We supply museum and science-centre shops. They ask for a toy Mars rover robot at pocket-money price: a hand-posed robot figure on a four-wheeled base, with a ground tamper and a saw as hand tools.

1. Volume: 50,000 sets a year.
2. Cost: it sells at six dollars, so a packed set may cost us 1.60 dollars at most, tooling apart.
3. Size: no taller than 110 mm and no wider than 80 mm with its arms hanging, tools not counted.
4. Mass: 60 g at most with both tools.
5. Play: a child poses head, waist and arms with the fingers, and each pose stays. Either tool goes into either fist without help. Each arm holds a tool of up to 8 g.
6. Rolling: it starts by itself down a five-degree ramp.
7. Standing: it stays upright on a ten-degree slope in any pose, with or without its tools.
8. Strength: every fixed part takes the 70 N pull of the toy standards. The head takes a 30 N push from behind, and 70 N when a child leans on it.
9. Safety: for children of three and over. No sharp edges or points. A choking warning on the pack is acceptable.
10. Appearance: bright turquoise and yellow with white and grey details. Colour must not rub or chip off.
11. Makers: we are a general toy firm with an assembly hall. We and our regular suppliers do moulding in plastics and rubber, thermoforming, die casting, sheet and wire work, turning, wood routing, 3D printing, pad printing and catalogue hardware.

# The design

**What the brief loads**

1. *Cases.* Three loads set the sizes: 70 N of pull on any fixed part, 30 N of push at the head, and 70 N of lean that may all land on one pair of wheels, 35 N each. Tool weight is small: 8 g with its centre 60 mm from the shoulder is 0.078 N × 60 mm = 4.7 mN m, and the arm adds about 1.

2. *No drive.* An AAA cell weighs about 11 g and a small gear motor about 5 g. With a toy of some 46 g, tools included, that exceeds the 60 g limit. It also breaks the cost aim, and a geared wheel won't start on a five-degree ramp. The child pushes, and there is no wiring.

**A base that rolls and stands**

3. *Wheel positions.* The figure is 100 mm tall. The front axle lies 19.2 mm ahead of the waist and the rear axle 13.5 mm behind. The front treads touch 45 mm apart. The rear pair sits close together on a narrow tail. A tail as wide as the front would move the side support from 16.5 to 22.5 mm from the waist, but with empty fists the toy tips first forwards or backwards, so that limit would not move. The price is less support when a tool is held out sideways.

4. *Steel axles.* Moulded 5 mm stubs would bear the load, but at a friction of 0.3 the rear ones drag 0.3 × 2.5 / 9.2 = 0.08 of the weight, and the ramp gives only tan 5° = 0.087. A 2 mm wire drags 0.03. At the front it carries 35 N × 10.6 mm / 0.785 mm³ = 470 MPa, so it is hard-drawn C45, zinc plated. Its bearings reach into the drums. They span 24 mm in front and 11 mm behind, so 0.2 mm of play lets the axles rock only 0.5 and 1 degree.

5. *Blind hubs.* The axle ends are knurled to 2.1 mm and pressed into 1.97 mm blind bores, so no wire end shows.

**Joints that keep a pose**

6. *Where the friction comes from.* A tight plastic peg loses its grip as ABS creeps, and a bore error of 0.05 mm can turn tight into loose. Instead, each peg at waist, neck and shoulders runs with 0.2 mm of play and carries a dry EPDM O-ring, 6 × 1.5, beyond its flange. The ring's bore squeezes the cord by 0.2 to 0.3 mm. I estimate 40 mN m at the waist, 30 at the shoulders and 20 at the neck. A shoulder needs about 6.

7. *Waist.* A ball joint would fold under a lean. A flat face with a 9 mm post only turns. A 30 N push 46.7 mm above the deck gives 1,400 N mm, over 70.7 mm³ (the post has a 3 mm core) = 20 MPa. A 6 mm neck peg would bear that push, but 70 N across the head would give it 70 × 12.4 / 19.9 = 44 MPa, near the limit of ABS. At 7 mm it sees 70 × 12.4 / 32.5 = 27 MPa, and 11 under the push. Post and neck are each moulded whole on a front shell, so no seam crosses a journal.

8. *Flanges take the pull.* At 70 N the bearing pressures are 1.8 MPa at the waist (11.6 mm flange in a 9.2 mm bore) and 3.1 at shoulders and neck.

9. *Torso seam.* The torso parts front from back, through the shoulder axis, so all three pegs are laid in open half bores. With a left and a right half, the 9 mm shoulder flanges could not pass their 7.2 mm bores. The rings press the shells apart, so two of the three screws stand close under them, 7 mm from the middle.

**Soft forearms that are joint and hand at once**

10. *Elbow.* A ringed peg here would need split forearms, two more rings and more screws or glue. One solid TPU moulding grips a 5 mm peg in a 4.8 mm bore and snaps over a 6.5 mm barb. The barb's ledge is 13.5 mm², so 70 N gives 5.2 MPa.

11. *Fist.* The same soft material makes the fingers a spring: a 3.3 mm gap holds a 3.6 mm bar. Both tools have that bar, so either fits either fist. Saw and tamper handle are of TPU too: 70 N across the end of an ABS bar would give 70 × 12.9 / 4.6 = 196 MPa and break it. The soft bar bends into line with the pull and then carries 70 / 10.2 = 7 MPa.

12. *Tamper angle.* The forearm is bent 27 degrees and the tamper's foot is tilted 30 degrees on its shaft. With the arm hanging, the sole lies within 3 degrees of the floor.

**Materials and moulds**

13. *ABS, injection moulded.* At 50,000 sets, printing costs too much per piece, and thermoformed sheet can't form pegs and bosses. ABS takes colour in the resin, tapping screws and solvent bonds; polypropylene would not bond. The process asks for thin, even walls, mostly 1.2 to 1.8 mm, about a degree of draft, and cores in pegs, drums and tool bodies.

14. *Fewer tools.* Front wheels, rear wheels, shoulder caps and links each serve both sides from one shape. The saw is one piece. The tamper needs two shells round a grey handle and a grey foot, which gives two colours without paint.

**Making**

- Moulded in ABS: base, torso and head shells, eye, wheels, caps, links, tamper shells and tamper foot. Side cores form the axle bosses, the hollows of post, neck and shoulder pegs, the caps' sockets and the tamper's sole.
- Moulded in TPU: left and right forearm, tamper handle and saw. Side cores form each fist's gap and each elbow's socket.
- Wire work: two axles, cut, chamfered, knurled and plated.
- Bought: seven 2 × 8 tapping screws and four O-rings.

**Assembly**

1. Bond the eye into the head front from inside, then bond on the head back. Roll a ring onto the neck peg.
2. Bond each link into its cap and fit the shoulder rings.
3. Lay head and arms in the torso front, close the back and drive three screws. Fit the waist ring.
4. Lay the post in the base front, close the rear and drive four screws.
5. Pass the axles through and press on the wheels, with shims for 0.3 mm of play each side.
6. Warm the forearms and push them onto the links.
7. Lay handle and foot in one tamper shell and bond on the other.

The torso's three screws let it be opened to change a ring at neck or shoulders. The rear wheels stand in the way of the lower base screws, so the base, like the wheels and bonded pieces, is not made to come apart again.

**Check against the brief**

The text above and the model that follows show the toy without the changes named below; no mould may be released until these are made.

- Volume: met by moulding. At a shot a minute, even the paired pieces, 100,000 a year, keep a single cavity busy for only 1,700 hours.
- Cost: not costed. Pieces, assembly and pack have to be priced against the 1.60 dollars before moulds are ordered. No drive, shared shapes, a one-piece saw and snap-on forearms serve it.
- Size: met, 100 mm tall where 110 is allowed, and about 68 mm over the fists where 80 is.
- Mass: estimated at 46 to 51 g as modelled, under 60. The changes below have to fit into the 9 g that are left; to be weighed.
- Posing and tool grip: torque is ample on paper. Feel, and grip after the soft bores relax, are to be tested, and so is whether a child can push the soft bars into the soft fists without their buckling. I expect the elbows to fall from about 120 to 50 mN m.
- Ramp: 0.03 of drag against 0.087; to be tested.
- Ten-degree slope: missed. Empty fists should hold to about 14 degrees in the worst pose. With both tools I estimate 11 degrees with arms down, 6 with the tamper raised and 3 at worst. Nine grams of steel under the waist would use up the mass limit and bring that worst pose only to 5 or 6, so I leave it out. Instead, all four wheels must stand further from the waist, lengthways and sideways; how far has to be worked out for the worst pose with the heavier arms, and it costs some grams. Whether the hanging tamper's foot still swings past the front wheels is to be checked.
- 70 N pull: missed sideways at the fist and at the tamper's foot, and where the shells hold the tamper's handle. At the middle of the fist, 30 N × 19.9 mm / 12.3 mm³ already gives 49 MPa in the elbow peg, near the limit of ABS; at the knuckles about 22 N does. That peg must be of steel, which bears the 49 MPa × 70 / 22 = 156 MPa; the rest of the arm, from the forearm's socket to the shoulder peg and its bores, has to be sized for the same pull, which adds weight and cost. The shoulder peg, 41 mm from the knuckles, would now see 70 N × 41 mm / 32.5 mm³ = 88 MPa. Across the head, 70 N gives 27 MPa in the neck peg, but 70 N × 46.7 mm / 70.7 mm³ = 46 MPa in the post, which leaves no margin. Sideways at a raised fist, 70 mm above the deck, it would break the post too: 70 N × 70 mm / 70.7 mm³ = 69 MPa. The post must be thicker, enough for that raised fist, and its flange and housing wider to match. The soft bars of saw and tamper bend instead of breaking; their hold in the fist is to be tested. If the tamper's bar is pulled up, away from the shells, the nearer pin may take 70 N × 23 mm / 16.5 mm = 98 N. That is 98 N / 2.4 mm² = 41 MPa in the handle's soft keel, which may tear; how the shells can hold the handle better has to be worked out. Sideways at the lower rim of the tamper's foot, 70 N × 22 mm / 19 mm³ = 81 MPa would break the channelled shaft, so shaft and tang must be thicker. Straight pulls give low pressures at flanges and barbs. A pull at the bent forearm's wrist, 6.5 mm off the elbow peg's line, also bends that peg: 70 N × 6.5 mm / 12.3 mm³ = 37 MPa, and the pull itself adds 4. That, the wheel presses and the bonds are to be tested.
- Push on the head: the post stays near half of ABS's yield and the neck near a quarter; shells and screws to be tested.
- Lean: the axles hold on paper, with 470 MPa where cold-drawn C45 yields at about 565; hubs to be tested.
- Safety: wire ends are closed in and the saw's teeth are blunt. The saw fits the small-parts cylinder, so the pack carries the warning. Edges and points are to be tested.
- Colour: met, it is in the resin.
- Makers: moulding, wire work and catalogue hardware are on the brief's list. Zinc plating isn't, so the wire supplier has to be asked for it.

design.py (build123d, millimetres) builds the pieces and their assembly, and ends with product, the parts list, where each made piece names the folder of its shop programs. Its other words: bodies: what moves as one, the first standing still; joins: how the copies of a body hold; joints: a tree, each at 0 in the pose drawn; holds_by: the pair that keeps a setting, or hand, or load; loose: taken away before the rest moves; rolls: how it runs on the floor; order: each copy with the way it comes from, and how far; show: about six seconds of the product at work; along: threaded on before the wire is fixed; beside: lies by the product; carries: the load of its use; yearly: how many are made in a year; spec: the ratings, loads, sizes and flows of such a product; tools: tool points with their payload. Part 1 of 2:

FILE: design.py
"""Toy Mars rover robot: a hand-posed figure on a four-wheeled base, with a tamper and a saw."""
import collections
import functools
import math

from build123d import *


# ---- all mouldings ----
WALL = 1.5
RIB = 1.2
DRAFT = 1.0
RELIEF = 0.4  # depth of grooves and panels
PAST = 0.8  # the middle of a half shell's oval lies this far past its seam, which gives it draft
FAR = 60  # through all
PIN_D, PIN_L, PIN_PLAY, PIN_BOSS_D, PIN_POST_D = 1.5, 2.5, 0.2, 3.6, 2.4  # locating pins
SCREW_D, SCREW_L, SCREW_HEAD_D, SCREW_HEAD_H = 2, 8, 3.8, 1.66  # pan-head tapping screw 2 x 8
PILOT_D, PILOT_L, SCREW_HOLE_D, BOSS_D, WELL_D, WELL_BOSS_D = 1.6, 7.3, 2.3, 4.2, 4.4, 6.8
SPIGOT_L, SPIGOT_PLAY, WELL_L = 2, 0.15, 2  # each screw boss enters the other shell and locates it; least depth of a head's well
SCREW_TIP_L, SCREW_CROWN, SCREW_CROSS = 1.6, 0.7, (2, 0.5, 1)  # cross: length, width, depth
LEAD = 0.3  # lead-in chamfers
LINE_W = 0.5  # seam-like lines and notches

# ---- friction joints ----
# Waist, neck and shoulders turn on one-piece pegs, each in two split bores with a flange behind them. A dry O-ring in a groove beyond
# the flange is squeezed by the bore of a third rib and gives the friction, so that no ABS stays bent
JOINT_PLAY, END_PLAY = 0.2, 0.15  # on the diameter; at each end
Peg = collections.namedtuple("Peg", "d grip flange_d flange_t squeeze")  # grip: from the seat to the face that holds the flange
POST = Peg(9, 6.2, 11.6, 1.8, 0.3)  # waist: about 40 mN m
SHOULDER_PEG = Peg(7, 5.6, 9, 1.5, 0.25)  # about 30 mN m
NECK_PEG = Peg(7, 5.6, 9, 1.5, 0.2)  # about 20 mN m
PEG_CORE_D, PEG_ROOT_R, PEG_RIB = 3, 0.5, 1.6
RING_D, RING_CORD = 6, 1.5  # O-ring 6 x 1.5, EPDM 70 Shore A
RING_GROOVE_W, RING_LIP_D, RING_LIP_T, RING_ENTRY = 2, 7.4, 0.8, 15  # entry: degrees of the bore that are eased at the seam
ELBOW_SQUEEZE, GRIP_SQUEEZE = 0.2, 0.3  # the soft forearm's bores are so much under peg, barb and bar

# ---- pose ----
WAIST_TURN, RIGHT_SWING, LEFT_SWING, ELBOW_TURN = 93, 12, -3, 10

# ---- wheels and axles ----
AXLE_D, AXLE_HOLE_D, HUB_BORE_D, HUB_D, WHEEL_PLAY = 2, 2.2, 1.97, 5, 0.3
KNURL_D, KNURL_PITCH = 2.1, 0.25  # a fine straight knurl, over its crests as plated: it passes the bearings and bites into the hub
FRONT_GRIP, REAR_GRIP, HUB_SINK = 6, 5, 2  # axle in the hub; the hub ends this far inside the drum, at the base's boss
TREAD_DRAFT = 0.6  # the tread falls inward from its shoulder, so that the toy stands on its full track
TREAD_RIBS, TREAD_DEPTH, TREAD_SHARE, TREAD_FLANK, TREAD_PHASE = 12, 0.5, 0.64, 30, 2
RECESS_LIP = 0.6
DRUM_SETBACK, HUB_WEB = 0.6, 1.7
FRONT_Y, FRONT_R, FRONT_W, FRONT_X, FRONT_BEVEL, FRONT_RECESS_D = -19.2, 11.5, 15, 10.5, 3, 10.2
REAR_Y, REAR_R, REAR_W, REAR_X, REAR_BEVEL, REAR_RECESS_D = 13.5, 9.2, 11.8, 3.8, 2.2, 8.2

# ---- base: a sloping slab with round ends ----
SLOPE, SLAB_R, SLAB_TOP_Z, SLAB_LOW_Z = 34, 5.3, 36.2, 9
NOSE_HALF, CHEEK_T, NOSE_ROLL_Z, NOSE_Z, BASE_EDGE_R = 10, 1.5, 12.4, 7.2, 0.6
WING_HALF, WING_Y, WING_Z = 16.4, -10.1, 23.6
KNEE_Z = 32.7  # the seam is upright above this and follows the slope below
TURRET = (19.2, 16.8, 7.4, 32.5, 42.3)  # width, depth, corner radius, bottom, top
COLLAR = (16.6, 14.2, 6.4, 41, 45)
TURRET_TAPER, TURRET_EDGE_R = 4, 0.8
DECK_Z = COLLAR[4]
STUD_D, STUD_H, STUD_EDGE_R = 6, 1.3, 0.5  # boss on the right wing
FRONT_BOSS_D, REAR_BOSS_D = 5.6, 4.8  # the axles' bearings reach into the drums
FLUTES = [(5, 3.6, 8.2, 12.8), (3, 4.7, 26.3, 30.8)]  # count, pitch, from and to down the slope
FLUTE_R = 0.75
TEETH, TOOTH_PITCH, TOOTH_R, TOOTH_Z, TOOTH_Y = 5, 3.1, 1, 7.5, (-20.3, -15.4)
TAIL_HALF, TAIL_TOP, TAIL_Z, TAIL_R, TAIL_WALL = 3.2, (6.5, 34), 6.3, 2.6, 1.3
WING_SCREWS, NOSE_SCREWS = (12.2, 35), (5.9, 16)  # x, z: one pair at the waist, one that ties the two axles
SCREW_PAD_L, NOSE_RIB = 4, 1
DECK_T, THRUST_RIB, THRUST_RIB_HALF, RING_RIB_HALF = 1.8, 2.2, 8.6, 6.5  # the walls round the waist post
POST_ROOM = 0.5  # under and round the post's end, which carries a gate mark

# ---- torso, from the waist face up; rows are z, half width, depth in front, depth behind, fullness ----
HIP = [(-0.3, 6.6, 4.9, 4.9, 2.6), (1, 8.2, 6.5, 6.5, 2.7), (3, 9, 7.2, 7.3, 2.8), (5.5, 9.2, 7.4, 7.4, 2.8), (7.8, 8.6, 6.9, 7, 2.8), (9.2, 6.6, 5, 5.2, 2.6)]
BELLY = [(5, 7.2, 6.2, 6, 2.6), (9.5, 7.3, 6.3, 6.2, 2.6), (12, 8, 6.5, 6.5, 2.6), (16.5, 9.2, 6.9, 7.2, 2.6)]
CHEST = [(13, 6.5, 5, 5.2, 2.4), (13.8, 10.6, 6.9, 7.1, 2.5), (16.3, 14.8, 9.6, 8.6, 2.6), (18.7, 16.6, 12.1, 9.4, 2.6), (22.5, 18.2, 13.2, 10.4, 2.5), (26, 18.9, 13.1, 10.8, 2.5),
         (29, 19, 12.4, 10.6, 2.5), (32, 18.9, 10.9, 9.7, 2.5), (34.7, 18.3, 8.3, 7.7, 2.5), (36.5, 16.4, 5, 4.8, 2.5), (37.1, 13.5, 2.4, 2.4, 2.4)]
TORSO_ROOM = [(1.2, 5.5, 4.3, 4.3, 2.6), (4.5, 7, 5.2, 5.3, 2.7), (7.5, 6.4, 4.9, 4.9, 2.7), (10.5, 5.9, 4.7, 4.7, 2.6), (13.8, 6.7, 5, 5.1, 2.4),
              (16.5, 12, 7.4, 6.9, 2.5), (19.5, 15.2, 10.4, 8.1, 2.6), (22.5, 16.6, 11.3, 8.8, 2.5), (26, 17.3, 11.2, 9, 2.5),
              (29, 17.4, 10.5, 8.9, 2.5), (32, 17.2, 9, 8, 2.5), (34, 16.3, 6.4, 6, 2.5), (35.2, 14.8, 3.5, 3.5, 2.4)]
# the collar's facets, three points of each
COLLAR_FRONT = [((15.1, 0, 35), (13.4, 0, 40.6), (14.9, -2.7, 35)), ((14.9, -2.7, 35), (13.3, -2, 40.3), (11, -7.2, 35.5)), ((13.4, 0, 40.6), (0, 0, 40.6), (13.3, -2, 40.3)),
                ((13.3, -2, 40.3), (0, -2, 40.3), (8.7, -6.6, 38.2)), ((8.7, -6.6, 38.2), (0, -6.6, 38.2), (2.3, -9.9, 35.3)), ((10.8, -7.2, 36.3), (8.7, -6.6, 38.2), (0, -13, 31.4)),
                ((10.8, -7.2, 36.3), (0, -13, 31.4), (0, -12.3, 29))]
COLLAR_BACK = [((15.1, 0, 35), (13.4, 0, 40.6), (14.9, -4.6, 35)), ((14.9, -4.6, 35), (13.3, -4.4, 40.2), (8, -8.4, 35)), ((13.4, 0, 40.6), (0, 0, 40.6), (13.3, -4.4, 40.2)),
               ((13.3, -4.4, 40.2), (0, -4.4, 40.2), (7.5, -8.2, 38.2)), ((0, -8.5, 33), (7.5, -8.2, 38.2), (0, -8.2, 38.2))]
COLLAR_FOOT = 29.5
NECK_Z, NECK_WELL_TAPER = 34.3, 8
NECK_WELL_FRONT = [(10.3, 2), (10, -1.8), (6.8, -5.6), (2, -9.2)]
NECK_WELL_BACK = [(10.3, 2), (9.9, -3.2), (5.5, -6.2)]
NECK_BOX_HALF, SHOULDER_RIB_FOOT = 6, 23
SHOULDER_X, SHOULDER_Z, SHOULDER_SLOT = 19.3, 28.7, (16.5, 36.3, 0.6)  # slot: x, z, radius
SHOULDER_SEAT_D, SHOULDER_SEAT_L, SHOULDER_SEAT_TAPER = 10.6, 4, 11
PISTON = (7, 2.2, 7.5, 15)  # x, radius, from, to
CHEST_DISH = (10.3, 23.8, 3)  # x, z, radius
CHEST_PANEL = [(0, 18), (4.6, 18), (1, 21), (1, 26.8), (9.4, 31.7), (9.4, 21.5), (8.4, 20.3), (9.2, 18), (12.3, 18.4), (11.2, 21.5), (11.2, 34), (0, 33)]
BELLY_PLATE = [(0.3, 11.4), (4.9, 11.4), (5.7, 16), (0.3, 16)]
BELT = [(0, 3.2), (4.8, 3.2), (5.8, 5.6), (11, 5.6)]
BUCKLE = [(0, 6.4), (4, 6.4), (5.2, 10), (0, 10)]
COLLAR_NOTCHES = [((0, -10.2, 35.4), (0, -12.7, 32)), ((6.2, -7.9, 37), (6.6, -8.8, 35.7)), ((12.5, -4.7, 37.4), (12.8, -4.9, 36.4))]
BACK_NOTCHES = [((12, -5.5, 37.5), (12.3, -5.7, 36.2))]
BACK_PLATE = [(0, 24.5), (3, 24.5), (4.2, 26.5), (4.2, 32), (0, 32)]
VENTS = (8.3, 27.5, 3, 2.1, 5, 1.1)  # x, z, count, pitch, length, width
CHEST_SCREWS, HIP_SCREW = (7, 22), (0, 6.5)  # x, z: the pair stands close under the rings of neck and shoulders, which push the shells apart
HIP_FLOOR, HIP_WEBS = 3, (1.6, 4.4)  # the post is rooted in the floor, which a web in each shell ties to the hip screw
POST_TOP, POST_ROOT_D, POST_ROOT_R, POST_PLAY = 2.9, 9.9, 0.4, 0.1

# ---- head, about its middle ----
HEAD_Z, HEAD_HALF_W, HEAD_HALF_H, HEAD_FRONT, HEAD_BACK, HEAD_FULL = 46.7, 9.8, 8.25, 9.6, 9, 3.3
EAR_R, EAR_X, EAR_ROOT_X, EAR_DOME, EAR_EDGE_R = 4.2, 11.8, 8.8, 1.6, 0.8
EAR_SLOT_W, EAR_SLOT_X = 1.3, 11
EYE_Z, EYE_D, EYE_TIP, EYE_RING_D, EYE_RING_Y, EYE_SEAT_Y = -1, 6, -12.1, 10, -10.8, -7.8
EYE_DOME, EYE_RING_EDGE_R = 1.5, 0.7
EYE_FLANGE_D, EYE_FLANGE_T, EYE_PLAY = 7.4, 1, 0.2
TEMPLE_GROOVE = [(7.4, 9), (7.4, -3.8), (8.6, -5.1), (11, -5.1)]
CROWN_CHANNEL = [(0, 3), (0.9, 3), (0.9, 6), (2.1, 7.8), (2.1, 9), (0, 9)]
CHIN_GROOVE_Z, CHIN_GROOVE_L = -7, 3.7
NECK_D, NECK_FLUTE_X = 9.3, 1.4
HEAD_PINS, NECK_TOP, NECK_SEAT = (4.3, 3.2), -6.9, NECK_Z - HEAD_Z

# ---- arm ----
CAP_L, CAP_D, CAP_CONE_D, CAP_TIP_D, CAP_DOME, CAP_EDGE_R, CAP_DROOP = 10.3, 10.4, 10, 8, 0.9, 1.5, 6
CAP_RING, CAP_LIP = (1.2, 0.7), (5, 6.7, -3.5, 2.1)  # from, width; the lip over the link: from, to, z, radius
LINK_X, LINK_SPLAY = 3.3, 11  # where the link's axis crosses the shoulder's, from the cap's root
LINK_TOP, LINK_L = 4.2, 14.5  # where it leaves the cap and meets the forearm, down that axis
LINK_SECTION, LINK_CORNER_R = [(2.9, 0.5), (2.1, 3)], 1.6
TENON_L, TENON_SCALE, SOCKET_MOUTH, GLUE_PLAY = 5.8, 0.7, 2.6, 0.1  # the tenon tapers from the link's whole section
GATE_DISH_D, SPRUE_FLAT = 3.4, 6.7  # the forearm's sprue is cut off on a small flat, so far under the elbow's axis
ELBOW_BEND, ELBOW_HOLLOW_D, ELBOW_HOLLOW_H, ELBOW_FLARE = 27, 7.4, 6, 12
ELBOW_PEG_D, ELBOW_GRIP, ELBOW_ROOT_R = 5, 5.5, 0.35
BARB_D, BARB_LAND, BARB_LEAD, BARB_TIP_D = 6.5, 0.3, 40, 4  # lead: degrees a side
# rows along the forearm: place, inner, outer, under, top, fullness above and below, height of the widest line
WRIST = (13.3, -1.6, 5.8, -3.5, 4.3, 2.8, 2.3, 1)
FOREARM = [(-3.2, 0.2, 3.2, -5.4, -2, 2.1, 2, -3.4), (-2.2, -2.2, 5.2, -6.9, 0.6, 2.2, 2, -2), (0.3, -4.7, 6.4, -7.5, 3.2, 2.5, 2, -0.2), (3.3, -5.8, 6.6, -7.6, 4.2, 2.7, 2, 1),
           (6.3, -4.5, 6.5, -7, 4, 2.8, 2, 1), (9.5, -2.3, 6.2, -5.7, 3.8, 2.9, 2.1, 1), WRIST]
HAND = [WRIST, (16.3, -1.9, 7.6, -4.3, 5.8, 2.7, 2.5, 1), (20, -1.8, 8.5, -4.6, 6.5, 2.9, 2.7, 1), (23, -2.2, 8.2, -4.8, 6.7, 3.1, 3, 1),
        (26, -3.6, 7.1, -4.6, 6.7, 3.2, 3.1, 1), (28.2, -2.4, 5.2, -3.1, 6.1, 3, 2.8, 1), (29.3, -0.6, 3.7, -1.2, 4.8, 2.6, 2.4, 1), (29.7, 1, 2.4, 0.4, 1.6, 2.2, 2.2, 1)]
GUARD = [(-0.4, 3.8, 5.2, -1.8, 0.2, 2.2, 2.2, -0.6), (0.7, 2, 7.6, -4.2, 2, 2.6, 2.2, 0), (3, 1, 8.1, -5.8, 2.8, 3, 2.4, 0.7), (7, 1, 7.8, -5.5, 2.6, 3, 2.4, 0.8),
         (10, 1.6, 7.2, -4, 2.3, 2.8, 2.4, 0.8), (11.5, 3.4, 5, -1, 1.6, 2.2, 2.2, 0.8)]
ELBOW_SCOOP = ((0, 0.2, 4.6), (3.6, 0.2, 5.3), 2.1)  # from, to, radius
FOREARM_CREASE = ((4.5, -0.9, 4.5), (11.5, -0.1, 3.9), 0.9)
WRIST_RIDGE = ((8, 5, 1.9), (15, 4.7, 2.3), 1.7)
# rows along the thumb: place, inner, outer, under, top, fullness
THUMB = [(12.5, 0.2, 3.8, 1, 3, 2), (15.5, -2.2, 5, 0.6, 6, 2.3), (18, -3.2, 3.4, 1.6, 7.5, 2.3), (20.3, -3.7, 0.6, 3, 8.4, 2.3), (22.3, -3.8, -0.4, 4.2, 8.2, 2.2), (23.6, -2.6, -1.6, 5.8, 6.8, 2)]
# the valleys between the fingers: their heights, and their line from knuckle to tip
FINGER_LINES, FINGER_PATH = (3, -1), [(19.5, 9.6), (24, 7.8), (27.4, 5.1), (28.8, 1.7), (27.8, -1.5), (25.7, -2.9), (23, -3.3)]
VALLEY_HALF, VALLEY_DEPTH, FINGER_R = 1.9, 1.2, 3.5
BAR_D, BAR_END_R = 3.6, 0.6
GRIP_AT, GRIP_D, GRIP_MID, GRIP_FLARE, GRIP_REACH = (22.3, 1.7), BAR_D - GRIP_SQUEEZE, 1, 1.2, 8
GRIP_SKEW = 12  # the gap opens toward the fingertips, the way its side core draws

# ---- tamper, about its bar: y runs back along the bar, z up the shaft ----
TAMPER = [(-10, -2.4), (-13.2, -1.4), (-14.6, 1), (-17, 0.9), (-19.4, -1.6), (-27, -1.7), (-28.2, -2.7), (-35.8, -2.9), (-35.8, -5), (-33.3, -6.2), (-33.3, -8.4),
          (-36.2, -10.4), (-36, -12.6), (-29, -14), (-26.6, -18.2), (-24.2, -18.4), (-24.6, -24), (-26.4, -30.4), (-25.2, -33), (-18.2, -33), (-16.2, -26), (-15.2, -18.6), (-10, -8)]
TAMPER_NOSE = [(-22, -17), (-26.6, -17), (-27.1, -30.4), (-25.4, -32.8), (-22, -32.8)]
TAMPER_CUFF = [(-17.6, -32.4), (-26, -32.4), (-25.8, -34.4), (-17.8, -34.4)]
TAMPER_ROOM = [(-11.6, -5.2), (-31.6, -5.2), (-31.6, -9.2), (-33, -11.3), (-26.2, -12.6), (-22.8, -17),
               (-23.4, -26), (-17.7, -26), (-16.7, -18.2), (-11.6, -7.6)]
TAMPER_HALF, TAMPER_NOSE_HALF, TAMPER_CUFF_HALF, TAMPER_WAIST_Z, TAMPER_NARROWS = 6.3, 4.4, 4.1, -18, 6
TAMPER_ROUNDS = (0.7, 0.5)  # corners, edges
TAMPER_DRUM, DRUM_DISH, DRUM_EDGE_R = (-14.4, -12.4, 6, 3.2, 8.4), 0.8, 0.9  # y, z, radius, radius of its dish, x
TAMPER_SLOT = [(-30, -14.6), (-26.2, -14.2), (-25.4, -15.8), (-28.5, -16.9)]
TAMPER_LINES = [((-23.3, -3.9), (-23.3, -11)), ((-15.5, -2.9), (-26, -3.2)), ((-26, -3.2), (-33, -4))]  # on its flanks
TAMPER_NOTCHES, TAMPER_PANEL = (-18.3, -22, -23.5), [(-17, -29.9), (-22, -29.9), (-23.1, -31), (-23.1, -34), (-17, -34)]  # notches: their front end, their heights
TAMPER_PINS = [(-16.5, -8.3), (-24, -8.3)]
HANDLE = [(-9.6, -1.6), (-11.6, 2), (-13.4, 2), (-17, 1), (-19.4, -1.5), (-27, -1.6), (-28.2, -2.6), (-33, -2.7), (-33, -3.9), (-9.6, -3.9)]
HANDLE_HALF, HANDLE_END, KEEL = 3, 8.4, (-31, -14, -10.6, 0.8)  # keel: from, to, bottom, half thickness
HANDLE_CORE = (-17, -12.6, -2.7, -1.4)
BAR_ROOT_D, BAR_ROOT = 4.6, (-10.5, -4.5)  # the bar's thick root tapers between these
SHAFT = (-25, -17.8, 2.9)  # front, back, half width
SHAFT_CHANNEL = (-20.9, 3.8, -35.4, -44.6)  # y, width, from, to
TANG_Y, TANG_W, TANG_HALF, TANG_ROOT = -21.8, 4.6, 2.5, 0.5  # bonded in both shells
TANG_HEAD_HALF, TANG_HEAD_Z, TANG_TOP = 3.5, -25.9, -23  # its head lies on the floor of their room
FOOT_AT, FOOT_TILT, FOOT_H, FOOT_RIM, FOOT_HUB_R = (0, -21.6, -47.5), 30, 3.6, 1.4, 6.8
FOOT, FOOT_CORNER_R = [(8.4, -14.5), (14.5, -5.3), (14.5, 5.3), (8.4, 14.5)], 1.5
FOOT_HUB_Z, FOOT_RIBS, FOOT_RIB_H = -0.6, (7.6, 12.8), 0.2  # ribs: from and to radius
FOOT_HOLLOW_R = 12.8

# ---- saw, about its blade ----
BLADE_R, BLADE_T, BLADE_TEETH, BLADE_TOOTH, BLADE_RAKE = 10.2, 3.2, 28, 0.5, 0.7  # rake: the long flank's share of a pitch
SAW_GUARD_R, SAW_GUARD_T, SAW_GUARD_FROM, SAW_GUARD_ARC = 11, 4.4, 85, 185
SAW_MOTOR = [(4.9, 6), (4.2, 8), (3.2, 9.4)]  # radius and top of each step
SAW_FLATS, SAW_CORNER_R, SAW_HUB_R, SAW_EDGE_R = 8, 1.5, 5.4, 0.5
SAW_BAR = (-6, 24)  # its offset and its end

TAMPER_SPOT, TAMPER_HEADING, TAMPER_ROLL, TAMPER_PITCH = (82, 30, 14.1), 240, 99.9, -0.8
SAW_SPOT, SAW_HEADING = (-72, 8), 20


def tan(degrees):
    return math.tan(math.radians(degrees))


def sin(degrees):
    return math.sin(math.radians(degrees))


def cos(degrees):
    return math.cos(math.radians(degrees))


def both_sides(points):
    """A symmetric outline from its right half."""
    return points + [(-x, *rest) for x, *rest in reversed(points) if x]


def oval(a0, a1, b0, b1, fullness, under=None, widest=None):
    """A section between a0, a1 and b0, b1. Fullness 2 is an ellipse, 4 nearly square; below its widest line it may be another."""
    widest = (b0 + b1) / 2 if widest is None else widest
    points = []
    for turn in range(90, 450, 15):
        n, high = (fullness, b1 - widest) if sin(turn) > 0 else (under or fullness, widest - b0)
        reach = (abs(cos(turn)) ** n + abs(sin(turn)) ** n) ** (-1 / n)
        points.append(((a0 + a1 + (a1 - a0) * reach * cos(turn)) / 2, widest + high * reach * sin(turn)))
    return Face(Wire(Edge.make_spline(points, periodic=True, parameters=list(range(25)))))


def even(rows, count):
    """Rows at even steps, on curves that pass through the given ones without overshoot."""
    steps = [math.hypot(b[0] - a[0], max(abs(v - u) for u, v in zip(a[1:5], b[1:5]))) for a, b in zip(rows, rows[1:])]
    rates = [[(v - u) / h for u, v in zip(a, b)] for a, b, h in zip(rows, rows[1:], steps)]
    slopes = [rates[0], *([2 * p * q / (p + q) if p * q > 0 else 0 for p, q in zip(a, b)] for a, b in zip(rates, rates[1:])), rates[-1]]
    for i in range(count):
        s, k = i * sum(steps) / (count - 1), 0
        while k < len(steps) - 1 and s > steps[k]:
            s, k = s - steps[k], k + 1
        t, h = s / steps[k], steps[k]
        yield [(1 + 2 * t) * (1 - t) ** 2 * a + t * (1 - t) ** 2 * h * p + t * t * (3 - 2 * t) * b + t * t * (t - 1) * h * q
               for a, b, p, q in zip(rows[k], rows[k + 1], slopes[k], slopes[k + 1])]


def lofted(rows, plane=Plane.XY):
    """A smooth solid through rows of (place along the plane's normal, a0, a1, b0, b1, fullness)."""
    with BuildPart() as solid:
        loft([plane.offset(row[0]) * oval(*row[1:]) for row in even(rows, 2 * len(rows))])
    return solid.part


def panel(outline, keep):
    """The tool for a sunk panel on a face that looks toward -y: all in front of the outline, down to the solid keep."""
    with BuildPart() as tool:
        extrude(Plane.XZ.offset(-2 * PAST) * outline, amount=FAR, dir=(0, -1, 0))
        add(keep, mode=Mode.SUBTRACT)
    return tool.part


def stripe(points, width):
    """A narrow band along a line of points."""
    with BuildSketch() as band:
        with BuildLine():
            offset(Polyline(points), amount=width / 2)
        make_face()
    return band.sketch


def rod(start, end, radius):
    """A round-ended rod between two points."""
    way = Vector(end) - Vector(start)
    place = Plane(origin=start, z_dir=way)
    with BuildPart() as solid:
        with BuildSketch(Plane(start, place.z_dir, place.y_dir)):
            with Locations((way.length / 2, 0)):
                SlotCenterToCenter(way.length, 2 * radius)
            split(bisect_by=Plane.XZ)
        revolve(axis=Axis(start, way))
    return solid.part


def turned(profile, axis=Axis.Z, plane=Plane.XZ, rounds=()):
    """A solid of revolution; rounds are (corner, radius)."""
    with BuildPart() as solid:
        with BuildSketch(plane) as section:
            Polygon(*profile, align=None)
            for corner, radius in rounds:
                fillet(section.vertices().sort_by_distance(profile[corner])[0], radius)
        revolve(axis=axis)
    return solid.part


def drafted(outline, plane, length, taper=DRAFT):
    """An outline drawn out from a plane. Its walls lean in by taper, or out if that is negative."""
    way = plane.z_dir * math.copysign(1, length)
    with BuildPart() as solids:
        for face in outline.faces():
            with BuildPart() as solid:
                extrude(plane * face, amount=abs(length), dir=way)
                draft(solid.faces() - solid.faces().filter_by(plane), Plane(plane.origin, z_dir=way), taper)
    return solids.part


def polygon(points, corner_r=0):
    with BuildSketch() as outline:
        Polygon(*points, align=None)
        if corner_r:
            fillet(outline.vertices(), corner_r)
    return outline.sketch


def oblong(a0, a1, b0, b1):
    return [(a0, b0), (a1, b0), (a1, b1), (a0, b1)]


def posts(spots, diameter, length, plane=Plane.XZ, taper=DRAFT / 2):
    """Drafted round posts, or the tools for such holes, standing on the plane."""
    with BuildSketch() as circles:
        with Locations(*spots):
            Circle(diameter / 2)
    return drafted(circles.sketch, plane, length, taper)


def pins(spots, plane):
    """Locating pins with a lead-in."""
    r = PIN_D / 2
    return [plane * Pos(*spot) * turned([(0, -LEAD), (r, -LEAD), (r, PIN_L - LEAD), (r - LEAD, PIN_L), (0, PIN_L)]) for spot in spots]


def holes(spots, diameter, depth, plane, taper=DRAFT / 2):
    """Blind holes with a chamfered mouth."""
    r = diameter / 2
    return [plane * Pos(*spot) * turned([(0, -LEAD), (r + LEAD, -LEAD), (r + LEAD, 0), (r, LEAD), (r - depth * tan(taper), depth), (0, depth)]) for spot in spots]


def pair(x, z):
    return [(-x, z), (x, z)]


def ring_depth(size):
    """From a peg's root to the middle of its groove."""
    return size.grip + 2 * END_PLAY + size.flange_t + RING_GROOVE_W / 2


def peg_length(size):
    return ring_depth(size) + RING_GROOVE_W / 2 + RING_LIP_T


def ring_rib(size):
    """From a peg's seat to the two faces of the rib that squeezes its ring."""
    near = size.grip + END_PLAY + size.flange_t + LEAD
    return near, near + PEG_RIB


def peg(size, rise=1, root_r=PEG_ROOT_R, land=LEAD):
    """A peg that hangs from z = 0 and rises into what carries it: root radius, journal, drafted flange, groove and lip."""
    r, flange, seat, lip = size.d / 2, size.flange_d / 2, RING_D / 2, RING_LIP_D / 2
    top, end, lean = -size.grip - 2 * END_PLAY, -peg_length(size), tan(2 * DRAFT)
    under = top - size.flange_t
    rim = under + (flange - LEAD - seat) * lean
    profile = [(0, rise), (r + root_r + land, rise), (r + root_r + land, 0), (r, 0), (r, top), (flange, top - (flange - r) * lean), (flange, rim + LEAD), (flange - LEAD, rim),
               (seat, under), (seat, end + RING_LIP_T), (lip, end + RING_LIP_T), (lip, end + LEAD), (lip - LEAD, end), (0, end)]
    return turned(profile, rounds=[(3, root_r)])


def peg_core(size, top):
    """The tool for a peg's hollow, from its end up to top."""
    start = -peg_length(size) - 1
    return posts([(0, 0)], PEG_CORE_D, top - start, Plane.XY.offset(start))


def peg_bores(size):
    """The tools for a peg's bores under its seat at z = 0, and for its ring's, which is eased at the seam so that the shells don't nip the ring."""
    r, ring, (near, far) = (size.d + JOINT_PLAY) / 2, RING_D / 2 + RING_CORD - size.squeeze, ring_rib(size)
    journal = turned([(0, RELIEF), (r + PEG_ROOT_R, RELIEF), (r + PEG_ROOT_R, 0), (r, -PEG_ROOT_R), (r, -size.grip - LEAD), (0, -size.grip - LEAD)])
    x, y = (ring - 0.01) * cos(RING_ENTRY), (ring - 0.01) * sin(RING_ENTRY)
    with BuildPart() as bore:
        with BuildSketch(Plane.XY.offset(LEAD - near)):
            Circle(ring)
            Polygon(*both_sides([(x, -y), (ring + LEAD, 0), (x, y)]), align=None)
        extrude(amount=near - far - 2 * LEAD)
    return [Rot(0, 0, 90) * journal, bore.part]


def spigots(spots, plane):
    """The ends of the screw bosses, which stand out of the seam along the plane's normal."""
    r, lean = (BOSS_D - SPIGOT_PLAY) / 2, SPIGOT_L * tan(DRAFT)
    return [plane * Pos(x, -z) * turned([(0, -SPIGOT_L), (r + lean, -SPIGOT_L), (r - lean, SPIGOT_L - LEAD), (r - LEAD, SPIGOT_L), (0, SPIGOT_L)]) for x, z in spots]


def pilots(spots, plane):
    """The tools for the screws' holes in those bosses."""
    return holes(spots, PILOT_D, PILOT_L, Plane.XZ.offset(-plane.origin.Y - SPIGOT_L))


def screw_wells(spots, way, seam=0):
    """The tools for the stepped screw holes of a shell that lies toward way: a spigot's seat, a floor and a well."""
    r, floor, depth = BOSS_D / 2, SPIGOT_L + WALL, 1.5 * SCREW_L
    well = turned([(0, -SPIGOT_L), (r + 2 * SPIGOT_L * tan(DRAFT / 2), -SPIGOT_L), (r, SPIGOT_L), (SCREW_HOLE_D / 2, SPIGOT_L), (SCREW_HOLE_D / 2, floor),
                   (WELL_D / 2, floor), (WELL_D / 2 + depth * tan(DRAFT), depth), (0, depth)])
    return [Pos(x, seam, z) * Rot(-90 * way, 0, 0) * well for x, z in spots]


# ------------------------------------------------------------------ base
FRONT, BACK = -1, 1
SEAM_OUT = Plane((0, 0, 0), (1, 0, 0), (0, 1, 0))  # the seam of a shell that faces -y, seen from inside
SLAB_L = (SLAB_TOP_Z - SLAB_LOW_Z) / cos(SLOPE)
SLAB_LOW_Y = -SLAB_L * sin(SLOPE)
SLAB_FACE = Plane((0, -SLAB_R * cos(SLOPE), SLAB_TOP_Z + SLAB_R * sin(SLOPE)), (1, 0, 0), (0, -cos(SLOPE), sin(SLOPE)))
BASE_SCREWS = [(WING_SCREWS, WING_HALF), (NOSE_SCREWS, NOSE_HALF)]  # each pair, with the half width of the base there


def seam_y(z):
    return min(0, max(SLAB_LOW_Y, (z - KNEE_Z) * tan(SLOPE)))


def beyond_seam(side, reach=FAR):
    """All that lies on one side of the base's seam."""
    seam = [(seam_y(z), z) for z in (reach, KNEE_Z, KNEE_Z + SLAB_LOW_Y / tan(SLOPE), -reach)]
    with BuildPart() as solid:
        with BuildSketch(Plane.YZ):
            Polygon(*seam, (side * reach, -reach), (side * reach, reach), align=None)
        extrude(amount=reach, both=True)
    return solid.part


def slab_outline(inset):
    """The slab from the side, as the cheeks show it."""
    with BuildSketch() as outline:
        with Locations((SLAB_LOW_Y / 2, (SLAB_TOP_Z + SLAB_LOW_Z) / 2)):
            SlotCenterToCenter(SLAB_L, 2 * (SLAB_R - inset), rotation=90 - SLOPE)
    return outline.sketch


def slab_top(inset):
    """The round top of the slab from back to front, and where its front and back faces cross a height."""
    r, top, out = SLAB_R - inset, Vector(0, SLAB_TOP_Z), Vector(-cos(SLOPE), sin(SLOPE))
    return (top - out * r, top + Vector(0, r), top + out * r), lambda side, z: Vector((z - SLAB_TOP_Z) * tan(SLOPE) + side * r / cos(SLOPE), z)


def wing_outline(inset, side):
    """The wide upper block: the slab's top, cut off upright in front and nearly level below."""
    crown, face = slab_top(inset)
    y, z, rise = WING_Y + inset, WING_Z + inset, side * 4 * tan(DRAFT)
    crease_z = SLAB_TOP_Z + (y + (SLAB_R - inset) / cos(SLOPE)) / tan(SLOPE)
    with BuildSketch() as outline:
        with BuildLine():
            ThreePointArc(*crown)
            Polyline(crown[2], face(FRONT, crease_z), (y, z - rise), face(BACK, z + rise), crown[0])
        make_face()
        if not inset:
            fillet(outline.vertices().filter_by(lambda v: v.Y < crease_z + 1), BASE_EDGE_R + 0.2)
    return outline.sketch


def nose_outline(inset, side):
    """The slab between its cheeks: the slope rolls under into a flat belly."""
    crown, face = slab_top(inset)
    z, start = NOSE_Z + inset, face(FRONT, NOSE_ROLL_Z - inset * sin(SLOPE))
    roll = (start.Y - z) / (1 + sin(SLOPE))
    belly = Vector(start.X + roll * cos(SLOPE), z)
    with BuildSketch() as outline:
        with BuildLine():
            ThreePointArc(*crown)
            Line(crown[2], start)
            TangentArc(start, belly, tangent=start - crown[2])
            Polyline(belly, face(BACK, z + side * 7 * tan(DRAFT)), crown[0])
        make_face()
    return outline.sketch


def slab(outline, half, side, edge_r=0):
    """An outline drawn out to both sides, with flanks that lean in from the seam."""
    away = SLAB_FACE.z_dir * -side
    with BuildPart() as solid:
        extrude(Plane.YZ * outline, amount=half + 1, both=True)
        for s in (-1, 1):
            split(bisect_by=Plane((s * half, 0, KNEE_Z), z_dir=Vector(s, 0, 0) + away * tan(DRAFT)), keep=Keep.BOTTOM)
        if edge_r:
            flanks = solid.faces().sort_by(Axis.X)
            fillet(flanks[0].edges() + flanks[-1].edges(), edge_r)
    return solid.part


def turret(width, depth, corner, bottom, top, side, edge_r=0):
    """One step of the waist turret; its top and bottom lean in from the seam."""
    with BuildSketch() as outline:
        RectangleRounded(width, depth, corner)
    with BuildPart() as solid:
        add(drafted(outline.sketch, Plane.XY.offset(bottom - 1), top - bottom + 2, TURRET_TAPER))
        for z, way in ((top, 1), (bottom, -1)):
            split(bisect_by=Plane((0, 0, z), z_dir=(0, side * tan(DRAFT), way)), keep=Keep.BOTTOM)
        if edge_r:
            fillet(solid.faces().sort_by(Axis.Z)[-1].edges(), edge_r)
    return solid.part


def tail(inset):
    """The narrow hollow tail that carries the rear axle."""
    root_y, draft = seam_y(TAIL_Z) - 1, tan(DRAFT * 0.6)
    end_y = REAR_Y + TAIL_R + 2
    with BuildPart() as solid:
        with BuildSketch(Plane.YZ) as outline:
            Polygon((root_y, TAIL_Z), (end_y, TAIL_Z + (end_y - root_y) * draft), TAIL_TOP, (-TAIL_R, TAIL_TOP[1] + 1), align=None)
            fillet(outline.vertices().sort_by(Axis.X)[-1], TAIL_R)
            if inset:
                offset(amount=-inset)
                Polygon((root_y - 5, TAIL_Z + inset), (root_y + 5, TAIL_Z + inset + 5 * draft), (0, KNEE_Z - 1), (root_y - 5, KNEE_Z - 1), align=None)
        extrude(amount=TAIL_HALF + 1, both=True)
        for s in (-1, 1):
            split(bisect_by=Plane((s * (TAIL_HALF - inset), REAR_Y, 0), z_dir=(s, draft, 0)), keep=Keep.BOTTOM)
        if inset:
            split(bisect_by=Plane((0, 0, TURRET[3]), z_dir=(0, draft, 1)), keep=Keep.BOTTOM)
    return solid.part


def belly_pad():
    """A low pad under the belly at the tail's root. It reaches below the rear axle's bosses, so that the mould draws past them."""
    _, face = slab_top(0)
    low, high = REAR_R - REAR_BOSS_D / 2 - END_PLAY, NOSE_Z + WALL / 2
    return polygon([(SLAB_LOW_Y - 1, low - WALL * 3 * tan(DRAFT)), tuple(face(BACK, low)), tuple(face(BACK, high)), (SLAB_LOW_Y - 1, high)])


def base_skin(side):
    with BuildPart() as skin:
        add(slab(slab_outline(0), NOSE_HALF, side, BASE_EDGE_R))
        with BuildPart(mode=Mode.SUBTRACT):  # the arch between the cheeks
            add(slab(slab_outline(-1), NOSE_HALF - CHEEK_T, -side))
            extrude(Plane.YZ * nose_outline(0, side), amount=NOSE_HALF, both=True, mode=Mode.SUBTRACT)
            split(bisect_by=Plane.XY.offset(FRONT_R + 1), keep=Keep.BOTTOM)
        add(slab(wing_outline(0, side), WING_HALF, side, BASE_EDGE_R))
        add(turret(*TURRET, side, TURRET_EDGE_R))
        add(turret(*COLLAR, side, TURRET_EDGE_R))
        for x, _ in spread(TEETH, TOOTH_PITCH):
            add(rod((x, TOOTH_Y[0], TOOTH_Z), (x, TOOTH_Y[1], TOOTH_Z), TOOTH_R))
        stud = [(0, -1), (STUD_D / 2, -1), (STUD_D / 2, 0), (STUD_D / 2 - STUD_EDGE_R, STUD_H), (0, STUD_H - 0.1)]
        add(Pos(-WING_HALF, 0, SLAB_TOP_Z) * Rot(0, -90, 0) * turned(stud, rounds=[(3, STUD_EDGE_R)]))
    return skin.part


def spread(count, pitch):
    return [((k - (count - 1) / 2) * pitch, 0) for k in range(count)]


def base_room(side):
    """The inside of the base, less the rib that holds the post's flange and the rib round its ring."""
    rib_z, (near, far) = DECK_Z - POST.grip, ring_rib(POST)
    with BuildPart() as room:
        add(slab(nose_outline(WALL, side), NOSE_HALF - WALL, side))
        add(slab(wing_outline(WALL, side), WING_HALF - WALL, side))
        add(turret(TURRET[0] - 2 * WALL, TURRET[1] - 2 * WALL, TURRET[2] - WALL, TURRET[3] + RIB, rib_z + 1, side))
        for half, low, high in ((THRUST_RIB_HALF, rib_z, rib_z + THRUST_RIB), (RING_RIB_HALF, DECK_Z - far, DECK_Z - near)):
            add(drafted(polygon(oblong(-half, half, low, high)), Plane.XZ.offset(side), -side * TURRET[1], -DRAFT / 2), mode=Mode.SUBTRACT)
        add(turret(COLLAR[0] - 2 * WALL, COLLAR[1] - 2 * WALL, COLLAR[2] - WALL, rib_z + THRUST_RIB, DECK_Z - DECK_T, side))
    return room.part


def post_recess():
    """The tool for the recess in the turret's floor, which keeps it clear of the waist post's end."""
    r, end = RING_LIP_D / 2 + POST_ROOM, DECK_Z - peg_length(POST)
    floor = end - POST_ROOM
    return Rot(0, 0, -90) * turned([(0, floor - r * tan(DRAFT)), (r, floor), (r, end), (0, end)])


def screw_pads(spot, half, side):
    """A pair of screw bosses, from the seam to the wall and joined fully to the side walls."""
    x, z = spot
    with BuildSketch() as outline:
        with Locations(*pair(x + SCREW_PAD_L / 2, z)):
            SlotCenterToCenter(SCREW_PAD_L, BOSS_D if side == FRONT else WELL_BOSS_D)
        if side == FRONT and spot == NOSE_SCREWS:  # a rib between them ties the front axle's two walls
            with Locations((0, z)):
                Rectangle(2 * x, NOSE_RIB)
    with BuildPart() as pads:
        add(drafted(outline.sketch, Plane.XZ.offset(side * 2 * WALL - seam_y(z)), -side * 3 * SLAB_R, -DRAFT / 2))
        add(slab(slab_outline(WALL / 2), half - WALL / 2, side), mode=Mode.INTERSECT)
        add(beyond_seam(-side), mode=Mode.SUBTRACT)
    return pads.part


def axle_bosses(y, z, diameter, wall_x, wheel_x):
    """Two bearing bosses that reach from the walls to the wheels' hubs."""
    length = 1 + wheel_x + HUB_SINK - WHEEL_PLAY - wall_x
    return [posts([(0, 0)], diameter, length, Plane((s * (wall_x - 1), y, z), z_dir=(s, 0, 0))) for s in (-1, 1)]


def axle_hole(y, z, wheel_x):
    """The tool for both bearings of an axle, with a lead-in at each mouth."""
    r, end = AXLE_HOLE_D / 2, wheel_x + HUB_SINK - WHEEL_PLAY
    half = [(r, end - LEAD), (r + 2 * LEAD, end + LEAD), (0, end + LEAD)]
    return Pos(0, y, z) * Rot(0, 90, 0) * turned(half + [(a, -b) for a, b in reversed(half)])


@functools.cache
def make_base_front():
    with BuildPart() as part:
        add(base_skin(FRONT))
        for count, pitch, start, end in FLUTES:
            for x, _ in spread(count, pitch):
                add(SLAB_FACE * rod((x, -start, FLUTE_R - RELIEF), (x, -end, FLUTE_R - RELIEF), FLUTE_R), mode=Mode.SUBTRACT)
        add(axle_bosses(FRONT_Y, FRONT_R, FRONT_BOSS_D, NOSE_HALF, FRONT_X))
        add(beyond_seam(BACK), mode=Mode.SUBTRACT)
        add(base_room(FRONT), mode=Mode.SUBTRACT)
        for spot, half in BASE_SCREWS:
            seam = SEAM_OUT.offset(seam_y(spot[1]))
            add(screw_pads(spot, half, FRONT))
            add(spigots(pair(*spot), seam))
            add(pilots(pair(*spot), seam), mode=Mode.SUBTRACT)
        add([Pos(0, 0, DECK_Z) * bore for bore in peg_bores(POST)], mode=Mode.SUBTRACT)
        add(axle_hole(FRONT_Y, FRONT_R, FRONT_X), mode=Mode.SUBTRACT)
    return part.part


@functools.cache
def make_base_rear():
    with BuildPart() as part:
        add(base_skin(BACK))
        add(tail(0))
        add(axle_bosses(REAR_Y, REAR_R, REAR_BOSS_D, TAIL_HALF, REAR_X))
        add(slab(belly_pad(), REAR_X + HUB_SINK, BACK))
        for spot, _ in BASE_SCREWS:  # collars round the screws' heads
            add(posts(pair(*spot), WELL_BOSS_D - LEAD, -WALL - WELL_L - SPIGOT_L, Plane.XZ.offset(-seam_y(spot[1]))))
        add(beyond_seam(FRONT), mode=Mode.SUBTRACT)
        add(base_room(BACK), mode=Mode.SUBTRACT)
        add(tail(TAIL_WALL), mode=Mode.SUBTRACT)
        add(post_recess(), mode=Mode.SUBTRACT)
        for spot, half in BASE_SCREWS:
            add(screw_pads(spot, half, BACK))
            add(screw_wells(pair(*spot), BACK, seam_y(spot[1])), mode=Mode.SUBTRACT)
        add([Pos(0, 0, DECK_Z) * bore for bore in peg_bores(POST)], mode=Mode.SUBTRACT)
        add(axle_hole(REAR_Y, REAR_R, REAR_X), mode=Mode.SUBTRACT)
    return part.part


# ------------------------------------------------------------------ wheels
def tread(radius, inner):
    """The ribs from the end: sectors whose crowns have leaning flanks."""
    root, half = radius - TREAD_DEPTH, math.pi / TREAD_RIBS * TREAD_SHARE
    flank = [(inner, inner * half), (root - LEAD, root * half), (radius + LEAD, root * half - (TREAD_DEPTH + 2 * LEAD) * tan(TREAD_FLANK))]
    with BuildSketch() as ribs:
        with PolarLocations(0, TREAD_RIBS):
            Polygon(*[(r, -w) for r, w in flank], *flank[::-1], align=None)
    return ribs.sketch


def wheel(radius, width, bevel, recess_d, grip):
    """A ribbed hollow drum on z, its inner face at 0, with a blind hub. It is widest at its shoulder, where the bevel begins."""
    lean, r, hub, shoulder = tan(DRAFT), recess_d / 2, HUB_D / 2, width - bevel
    root, face, lip, fall = radius - TREAD_DEPTH, width - TREAD_DEPTH, r + RECESS_LIP, shoulder * tan(TREAD_DRAFT)
    tube, rim, roof = r + RIB, root - fall - RIB, face - WALL
    recess, floor = HUB_SINK + grip - LEAD, HUB_SINK + grip + END_PLAY
    web = recess - HUB_WEB
    with BuildPart() as part:
        add([drafted(tread(radius, lip + LEAD), Plane.XY.offset(shoulder), length) for length in (bevel + 1, -shoulder)])
        add(turned([(0, 0), (radius - fall, 0), (radius, shoulder), (radius - bevel, width), (0, face)]), mode=Mode.INTERSECT)
        add(turned([(0, 0), (root - fall, 0), (root, shoulder), (root - bevel + LEAD, face), (lip + 0.2, face), (lip, width), (0, width)]))
        # the recess in the outer face, round the hub's closed end
        add(turned([(0, width + 1), (0, floor + RIB), (hub - LEAD, floor + RIB), (hub, recess), (r - width / 2 * lean, recess),
                    (r, width - LEAD), (r + LEAD, width), (r + LEAD, width + 1)]), mode=Mode.SUBTRACT)
        # cored from the inner side
        add(turned([(hub, -1), (rim, -1), (rim - roof * lean, roof - bevel + 1), (tube + 1, roof), (tube + roof * lean, roof),
                    (tube, DRUM_SETBACK), (r, DRUM_SETBACK), (r - web * lean, web), (hub + web * lean, web)]), mode=Mode.SUBTRACT)
        Cylinder(hub + LEAD, 2 * HUB_SINK, mode=Mode.SUBTRACT)
        add(holes([(0, 0)], HUB_BORE_D, floor - HUB_SINK, Plane.XY.offset(HUB_SINK), 0), mode=Mode.SUBTRACT)
    return part.part


@functools.cache
def make_front_wheel():
    return wheel(FRONT_R, FRONT_W, FRONT_BEVEL, FRONT_RECESS_D, FRONT_GRIP)


@functools.cache
def make_rear_wheel():
    return wheel(REAR_R, REAR_W, REAR_BEVEL, REAR_RECESS_D, REAR_GRIP)


# ------------------------------------------------------------------ torso
def half_body(rows, side, inset=0):
    """The front or the back of a torso loft. Both are drawn facing -y."""
    depth = 2 if side == FRONT else 3
    return lofted([(r[0], inset - r[1], r[1] - inset, inset - r[depth], r[depth] - inset + 2 * PAST, r[4]) for r in rows])


def collar(side):
    """A block with its facets cut away."""
    with BuildPart() as solid:
        with Locations((0, PAST, COLLAR_FOOT)):
            Box(2 * SHOULDER_X, SHOULDER_X, SHOULDER_X, align=(Align.CENTER, Align.MAX, Align.MIN))
        for corners in COLLAR_FRONT if side == FRONT else COLLAR_BACK:
            for s in (-1, 1):
                a, b, c = (Vector(s * x, y, z) for x, y, z in corners)
                normal = (b - a).cross(c - a)
                split(bisect_by=Plane(a, z_dir=normal * math.copysign(1, normal.dot(a - Vector(0, 0, NECK_Z)))), keep=Keep.BOTTOM)
    return solid.part


def neck_well(side):
    outline = polygon(both_sides((NECK_WELL_FRONT if side == FRONT else NECK_WELL_BACK)[::-1]))
    return drafted(outline, Plane.XY.offset(NECK_Z).rotated((-DRAFT, 0, 0)), HEAD_HALF_H, -NECK_WELL_TAPER)


def raised(outline, skin):
    """A plate that stands on a face that looks toward -y."""
    with BuildPart() as plate:
        extrude(Plane.XZ * outline, amount=FAR / 4, dir=(0, -1, 0))
        add(Pos(0, -RELIEF, 0) * skin, mode=Mode.INTERSECT)
    return plate.part


def chest(side):
    skin = half_body(CHEST, side)
    with BuildSketch() as sunk:
        if side == FRONT:
            Polygon(*both_sides(CHEST_PANEL), align=None)
            with Locations(*pair(*CHEST_DISH[:2])):
                Circle(CHEST_DISH[2])
        else:
            with Locations(*pair(*VENTS[:2])), GridLocations(0, VENTS[3], 1, VENTS[2]):
                SlotOverall(*VENTS[4:])
    with BuildSketch() as plate:
        Polygon(*both_sides(BACK_PLATE), align=None)
    with BuildPart() as solid:
        add(skin)
        add(panel(sunk.sketch, Pos(0, RELIEF, 0) * skin), mode=Mode.SUBTRACT)
        if side == BACK:
            add(raised(plate.sketch, skin))
        add(posts(pair(*SHOULDER_SLOT[:2]), 2 * SHOULDER_SLOT[2], FAR / 4, Plane.XZ.offset(-2), -DRAFT), mode=Mode.SUBTRACT)
    return solid.part


def hip(side):
    """The hip ring with its belt line, which dips round the buckle in front."""
    half = BELT[1:] if side == FRONT else BELT[-1:]
    with BuildPart() as solid:
        add(half_body(HIP, side))
        add(panel(stripe([(-x, z) for x, z in half[::-1]] + half, LINE_W), half_body(HIP, side, RELIEF)), mode=Mode.SUBTRACT)
        if side == FRONT:
            with BuildSketch(Plane.XZ):
                Polygon(*both_sides(BUCKLE), align=None)
            extrude(amount=FAR, mode=Mode.SUBTRACT)
        split(bisect_by=Plane.XY.rotated((-DRAFT, 0, 0)).offset(0 if side == FRONT else END_PLAY))  # the back's gate mark clears the deck
    return solid.part

def torso_skin(side):
    x, r, low, high = PISTON
    belly = half_body(BELLY, side)
    with BuildSketch() as plates:
        Polygon(*BELLY_PLATE, align=None)
        mirror(about=Plane.YZ)
    with BuildPart() as skin:
        add(belly)
        if side == FRONT:
            add(raised(plates.sketch, belly))
        add(hip(side))
        add(chest(side))
        with Locations((-x, 0, (low + high) / 2), (x, 0, (low + high) / 2)):
            Cylinder(r, high - low, rotation=(0, 0, 90))
        add(collar(side))
        for s in (-1, 1):
            with BuildPart():  # the shoulder's seat
                add(posts([(0, 0)], SHOULDER_SEAT_D + 2 * SHOULDER_SEAT_L * tan(SHOULDER_SEAT_TAPER), SHOULDER_SEAT_L + 1,
                          Plane((s * (SHOULDER_X - SHOULDER_SEAT_L), 0, SHOULDER_Z), (0, 0, 1), (s, 0, 0)), SHOULDER_SEAT_TAPER))
                split(bisect_by=Plane((s * SHOULDER_X, 0, 0), z_dir=(s, -tan(DRAFT), 0)), keep=Keep.BOTTOM)
        for start, end in COLLAR_NOTCHES if side == FRONT else BACK_NOTCHES:
            for s in (-1, 1) if start[0] else (1,):
                add(rod((s * start[0], *start[1:]), (s * end[0], *end[1:]), LINE_W), mode=Mode.SUBTRACT)
        add(neck_well(side), mode=Mode.SUBTRACT)
        split(bisect_by=Plane.XZ)
    return skin.part


def ribs(boxes, taper=-DRAFT / 2, start=-1):
    """Ribs (x0, x1, z0, z1) that run from the seam to the wall, thickening as they go."""
    with BuildPart() as solid:
        for box in boxes:
            add(drafted(polygon(oblong(*box)), Plane.XZ.offset(start), FAR / 4, taper))
    return solid.part


TORSO_SCREWS = [*pair(*CHEST_SCREWS), HIP_SCREW]


def torso_room(side):
    """The inside of a torso shell, less the ribs round the pegs and their rings, and the bosses."""
    rib_x, floor, neck_rib, window = SHOULDER_X - SHOULDER_PEG.grip, NECK_Z - WALL, NECK_Z - NECK_PEG.grip, NECK_BOX_HALF - RIB
    outer, inner = (SHOULDER_X - depth for depth in ring_rib(SHOULDER_PEG))
    upper, lower = (NECK_Z - depth for depth in ring_rib(NECK_PEG))
    with BuildPart() as room:
        add(half_body(TORSO_ROOM, side))
        split(bisect_by=Plane((0, 0, HIP_FLOOR), z_dir=(0, tan(DRAFT), 1)))
        with BuildPart(mode=Mode.SUBTRACT):
            add(ribs([(-outer, outer, floor, HEAD_Z), (-NECK_BOX_HALF, NECK_BOX_HALF, lower, NECK_Z)]))
            add(ribs([(-window, window, neck_rib + PEG_RIB, floor), (-window, window, upper, neck_rib)], DRAFT / 2), mode=Mode.SUBTRACT)
            add(ribs([(s * rib_x, s * (rib_x + PEG_RIB), 0, HEAD_Z) for s in (-1, 1)]))
            add(ribs([(s * inner, s * outer, SHOULDER_RIB_FOOT, NECK_Z) for s in (-1, 1)]))
            # an angled web ties each chest boss to the ribs round the rings of neck and shoulder
            add(ribs([(s * window, s * NECK_BOX_HALF, SHOULDER_RIB_FOOT, lower + LEAD) for s in (-1, 1)]))
            add(ribs([(s * window, s * outer, SHOULDER_RIB_FOOT, SHOULDER_RIB_FOOT + RIB) for s in (-1, 1)]))
        web = HIP_WEBS[side == BACK] / 2
        add(ribs([(-web, web, 0, HIP_SCREW[1])]), mode=Mode.SUBTRACT)
        add(posts(TORSO_SCREWS, BOSS_D if side == FRONT else WELL_BOSS_D, FAR / 4, Plane.XZ.offset(-1), -DRAFT / 2), mode=Mode.SUBTRACT)
    return room.part


def torso_bores():
    """The tools for the half bores of neck and shoulders."""
    neck = [Pos(0, 0, NECK_Z) * bore for bore in peg_bores(NECK_PEG)]
    return [*neck, *(Pos(s * SHOULDER_X, 0, SHOULDER_Z) * Rot(0, s * 90, 0) * bore for s in (-1, 1) for bore in peg_bores(SHOULDER_PEG))]


@functools.cache
def make_torso_front():
    """It carries the whole waist post."""
    with BuildPart() as part:
        add(torso_skin(FRONT))
        add(torso_room(FRONT), mode=Mode.SUBTRACT)
        add(torso_bores(), mode=Mode.SUBTRACT)
        with BuildPart():
            add(Rot(0, 0, -90) * peg(POST, HIP_FLOOR + LEAD, POST_ROOT_R, (POST_ROOT_D - POST.d) / 2 - POST_ROOT_R))
            split(bisect_by=Plane((0, 0, POST_TOP), z_dir=(0, tan(DRAFT), 1)), keep=Keep.BOTTOM)
        add(peg_core(POST, POST_TOP - WALL), mode=Mode.SUBTRACT)
        add(spigots(TORSO_SCREWS, SEAM_OUT))
        add(pilots(TORSO_SCREWS, SEAM_OUT), mode=Mode.SUBTRACT)
    return part.part


@functools.cache
def make_torso_back():
    with BuildPart() as part:
        add(torso_skin(BACK))
        add(torso_room(BACK), mode=Mode.SUBTRACT)
        add(torso_bores(), mode=Mode.SUBTRACT)
        with Locations((0, 0, POST_TOP + LEAD)):  # it closes on the post's root
            Cylinder((POST_ROOT_D + POST_PLAY) / 2, 2 * HIP_FLOOR, rotation=(0, 0, 90), align=(Align.CENTER, Align.CENTER, Align.MAX), mode=Mode.SUBTRACT)
        add(screw_wells(TORSO_SCREWS, FRONT), mode=Mode.SUBTRACT)
    return part.part


# ------------------------------------------------------------------ head
def head_body(length, inset=0, stop=None):
    """Half of the head, facing -y: a rounded box that ends in a small flat."""
    a, b, c = HEAD_HALF_W - inset, HEAD_HALF_H - inset, length - inset + PAST
    rows = []
    for turn in (-6, 0, 10, 20, 30, 40, 50, 60, 70, 78):
        r = (abs(cos(turn)) ** HEAD_FULL + abs(sin(turn)) ** HEAD_FULL) ** (-1 / HEAD_FULL)
        k = r * cos(turn) * (1 + 0.01 * (1 - turn / 10) * (turn < 10))
        rows.append((c * r * sin(turn) - PAST, -a * k, a * k, -b * k, b * k, HEAD_FULL))
    return lofted(rows, Plane((0, 0, 0), (-1, 0, 0), (0, -1, 0)))


def ear(s):
    """A domed disc with a slot across it."""
    rim = (s * (EAR_X - EAR_DOME), EAR_R)
    with BuildPart() as solid:
        with BuildSketch():
            with BuildLine():
                Polyline((s * EAR_X, 0), (s * EAR_ROOT_X, 0), (s * EAR_ROOT_X, EAR_R), rim)
                TangentArc((s * EAR_X, 0), rim, tangent=(0, 1))
            make_face()
        revolve(axis=Axis.X)
        fillet(solid.edges().filter_by(GeomType.CIRCLE).sort_by(lambda e: abs(e.arc_center.X))[-1], EAR_EDGE_R)
        with BuildSketch(Plane.XZ):
            with Locations((s * (EAR_SLOT_X + EAR_R / 2), 0)):
                RectangleRounded(EAR_R, EAR_SLOT_W, RELIEF)
        extrude(amount=EAR_R + 1, both=True, mode=Mode.SUBTRACT)
    return solid.part


def head_skin(side):
    length = HEAD_FRONT if side == FRONT else HEAD_BACK
    with BuildPart() as skin:
        add(head_body(length))
        with BuildSketch(mode=Mode.PRIVATE) as lines:
            add(stripe(TEMPLE_GROOVE, LINE_W))
            mirror(about=Plane.YZ)
            if side == FRONT:
                Polygon(*both_sides(CROWN_CHANNEL), align=None)
                with Locations((0, CHIN_GROOVE_Z)):
                    Rectangle(2 * LINE_W, CHIN_GROOVE_L)
        add(panel(lines.sketch, head_body(length, RELIEF * 0.75)), mode=Mode.SUBTRACT)
        add([ear(s) for s in (-1, 1)])
        if side == FRONT:
            r = EYE_RING_D / 2
            add(Pos(0, 0, EYE_Z) * turned([(0, EYE_SEAT_Y + 1), (r, EYE_SEAT_Y + 1), (r - 0.1, EYE_RING_Y), (0, EYE_RING_Y)], Axis.Y, Plane.XY, [(2, EYE_RING_EDGE_R)]))
        split(bisect_by=Plane.XZ)
    return skin.part


def neck():
    """The fluted neck with its peg, all on the front shell, so that no seam crosses the journal."""
    with BuildPart() as solid:
        add(Rot(0, 0, 90) * turned([(0, NECK_SEAT), (NECK_D / 2, NECK_SEAT), (NECK_D / 2, NECK_TOP), (0, NECK_TOP)]))
        with Locations(*[(s * NECK_FLUTE_X, -NECK_D / 2, NECK_SEAT) for s in (-1, 1)]):
            Box(2 * LINE_W, 3 * RELIEF, FAR, mode=Mode.SUBTRACT)
        add(Pos(0, 0, NECK_SEAT) * Rot(0, 0, 90) * peg(NECK_PEG, root_r=LEAD))
    return solid.part


def head_room(side):
    """The inside of a head shell, less the pin bosses."""
    with BuildPart() as room:
        add(head_body(HEAD_FRONT if side == FRONT else HEAD_BACK, WALL))
        if side == FRONT:
            split(bisect_by=Plane.XZ.offset(-EYE_SEAT_Y), keep=Keep.BOTTOM)
        add(posts(pair(*HEAD_PINS), PIN_BOSS_D if side == FRONT else PIN_POST_D, FAR / 4, Plane.XZ.offset(-1), -DRAFT / 2), mode=Mode.SUBTRACT)
    return room.part


def eye_seat():
    """The tool for the eye's hole, with a flat for its flange."""
    r, flange = (EYE_D + EYE_PLAY) / 2, EYE_FLANGE_D / 2 + LEAD
    y = EYE_SEAT_Y
    profile = [(0, y + 2), (flange + 0.1, y + 2), (flange, y), (r + LEAD, y), (r + (y - EYE_TIP) * tan(DRAFT / 2), y - LEAD), (r, EYE_TIP), (0, EYE_TIP)]
    return Pos(0, 0, EYE_Z) * turned(profile, Axis.Y, Plane.XY)
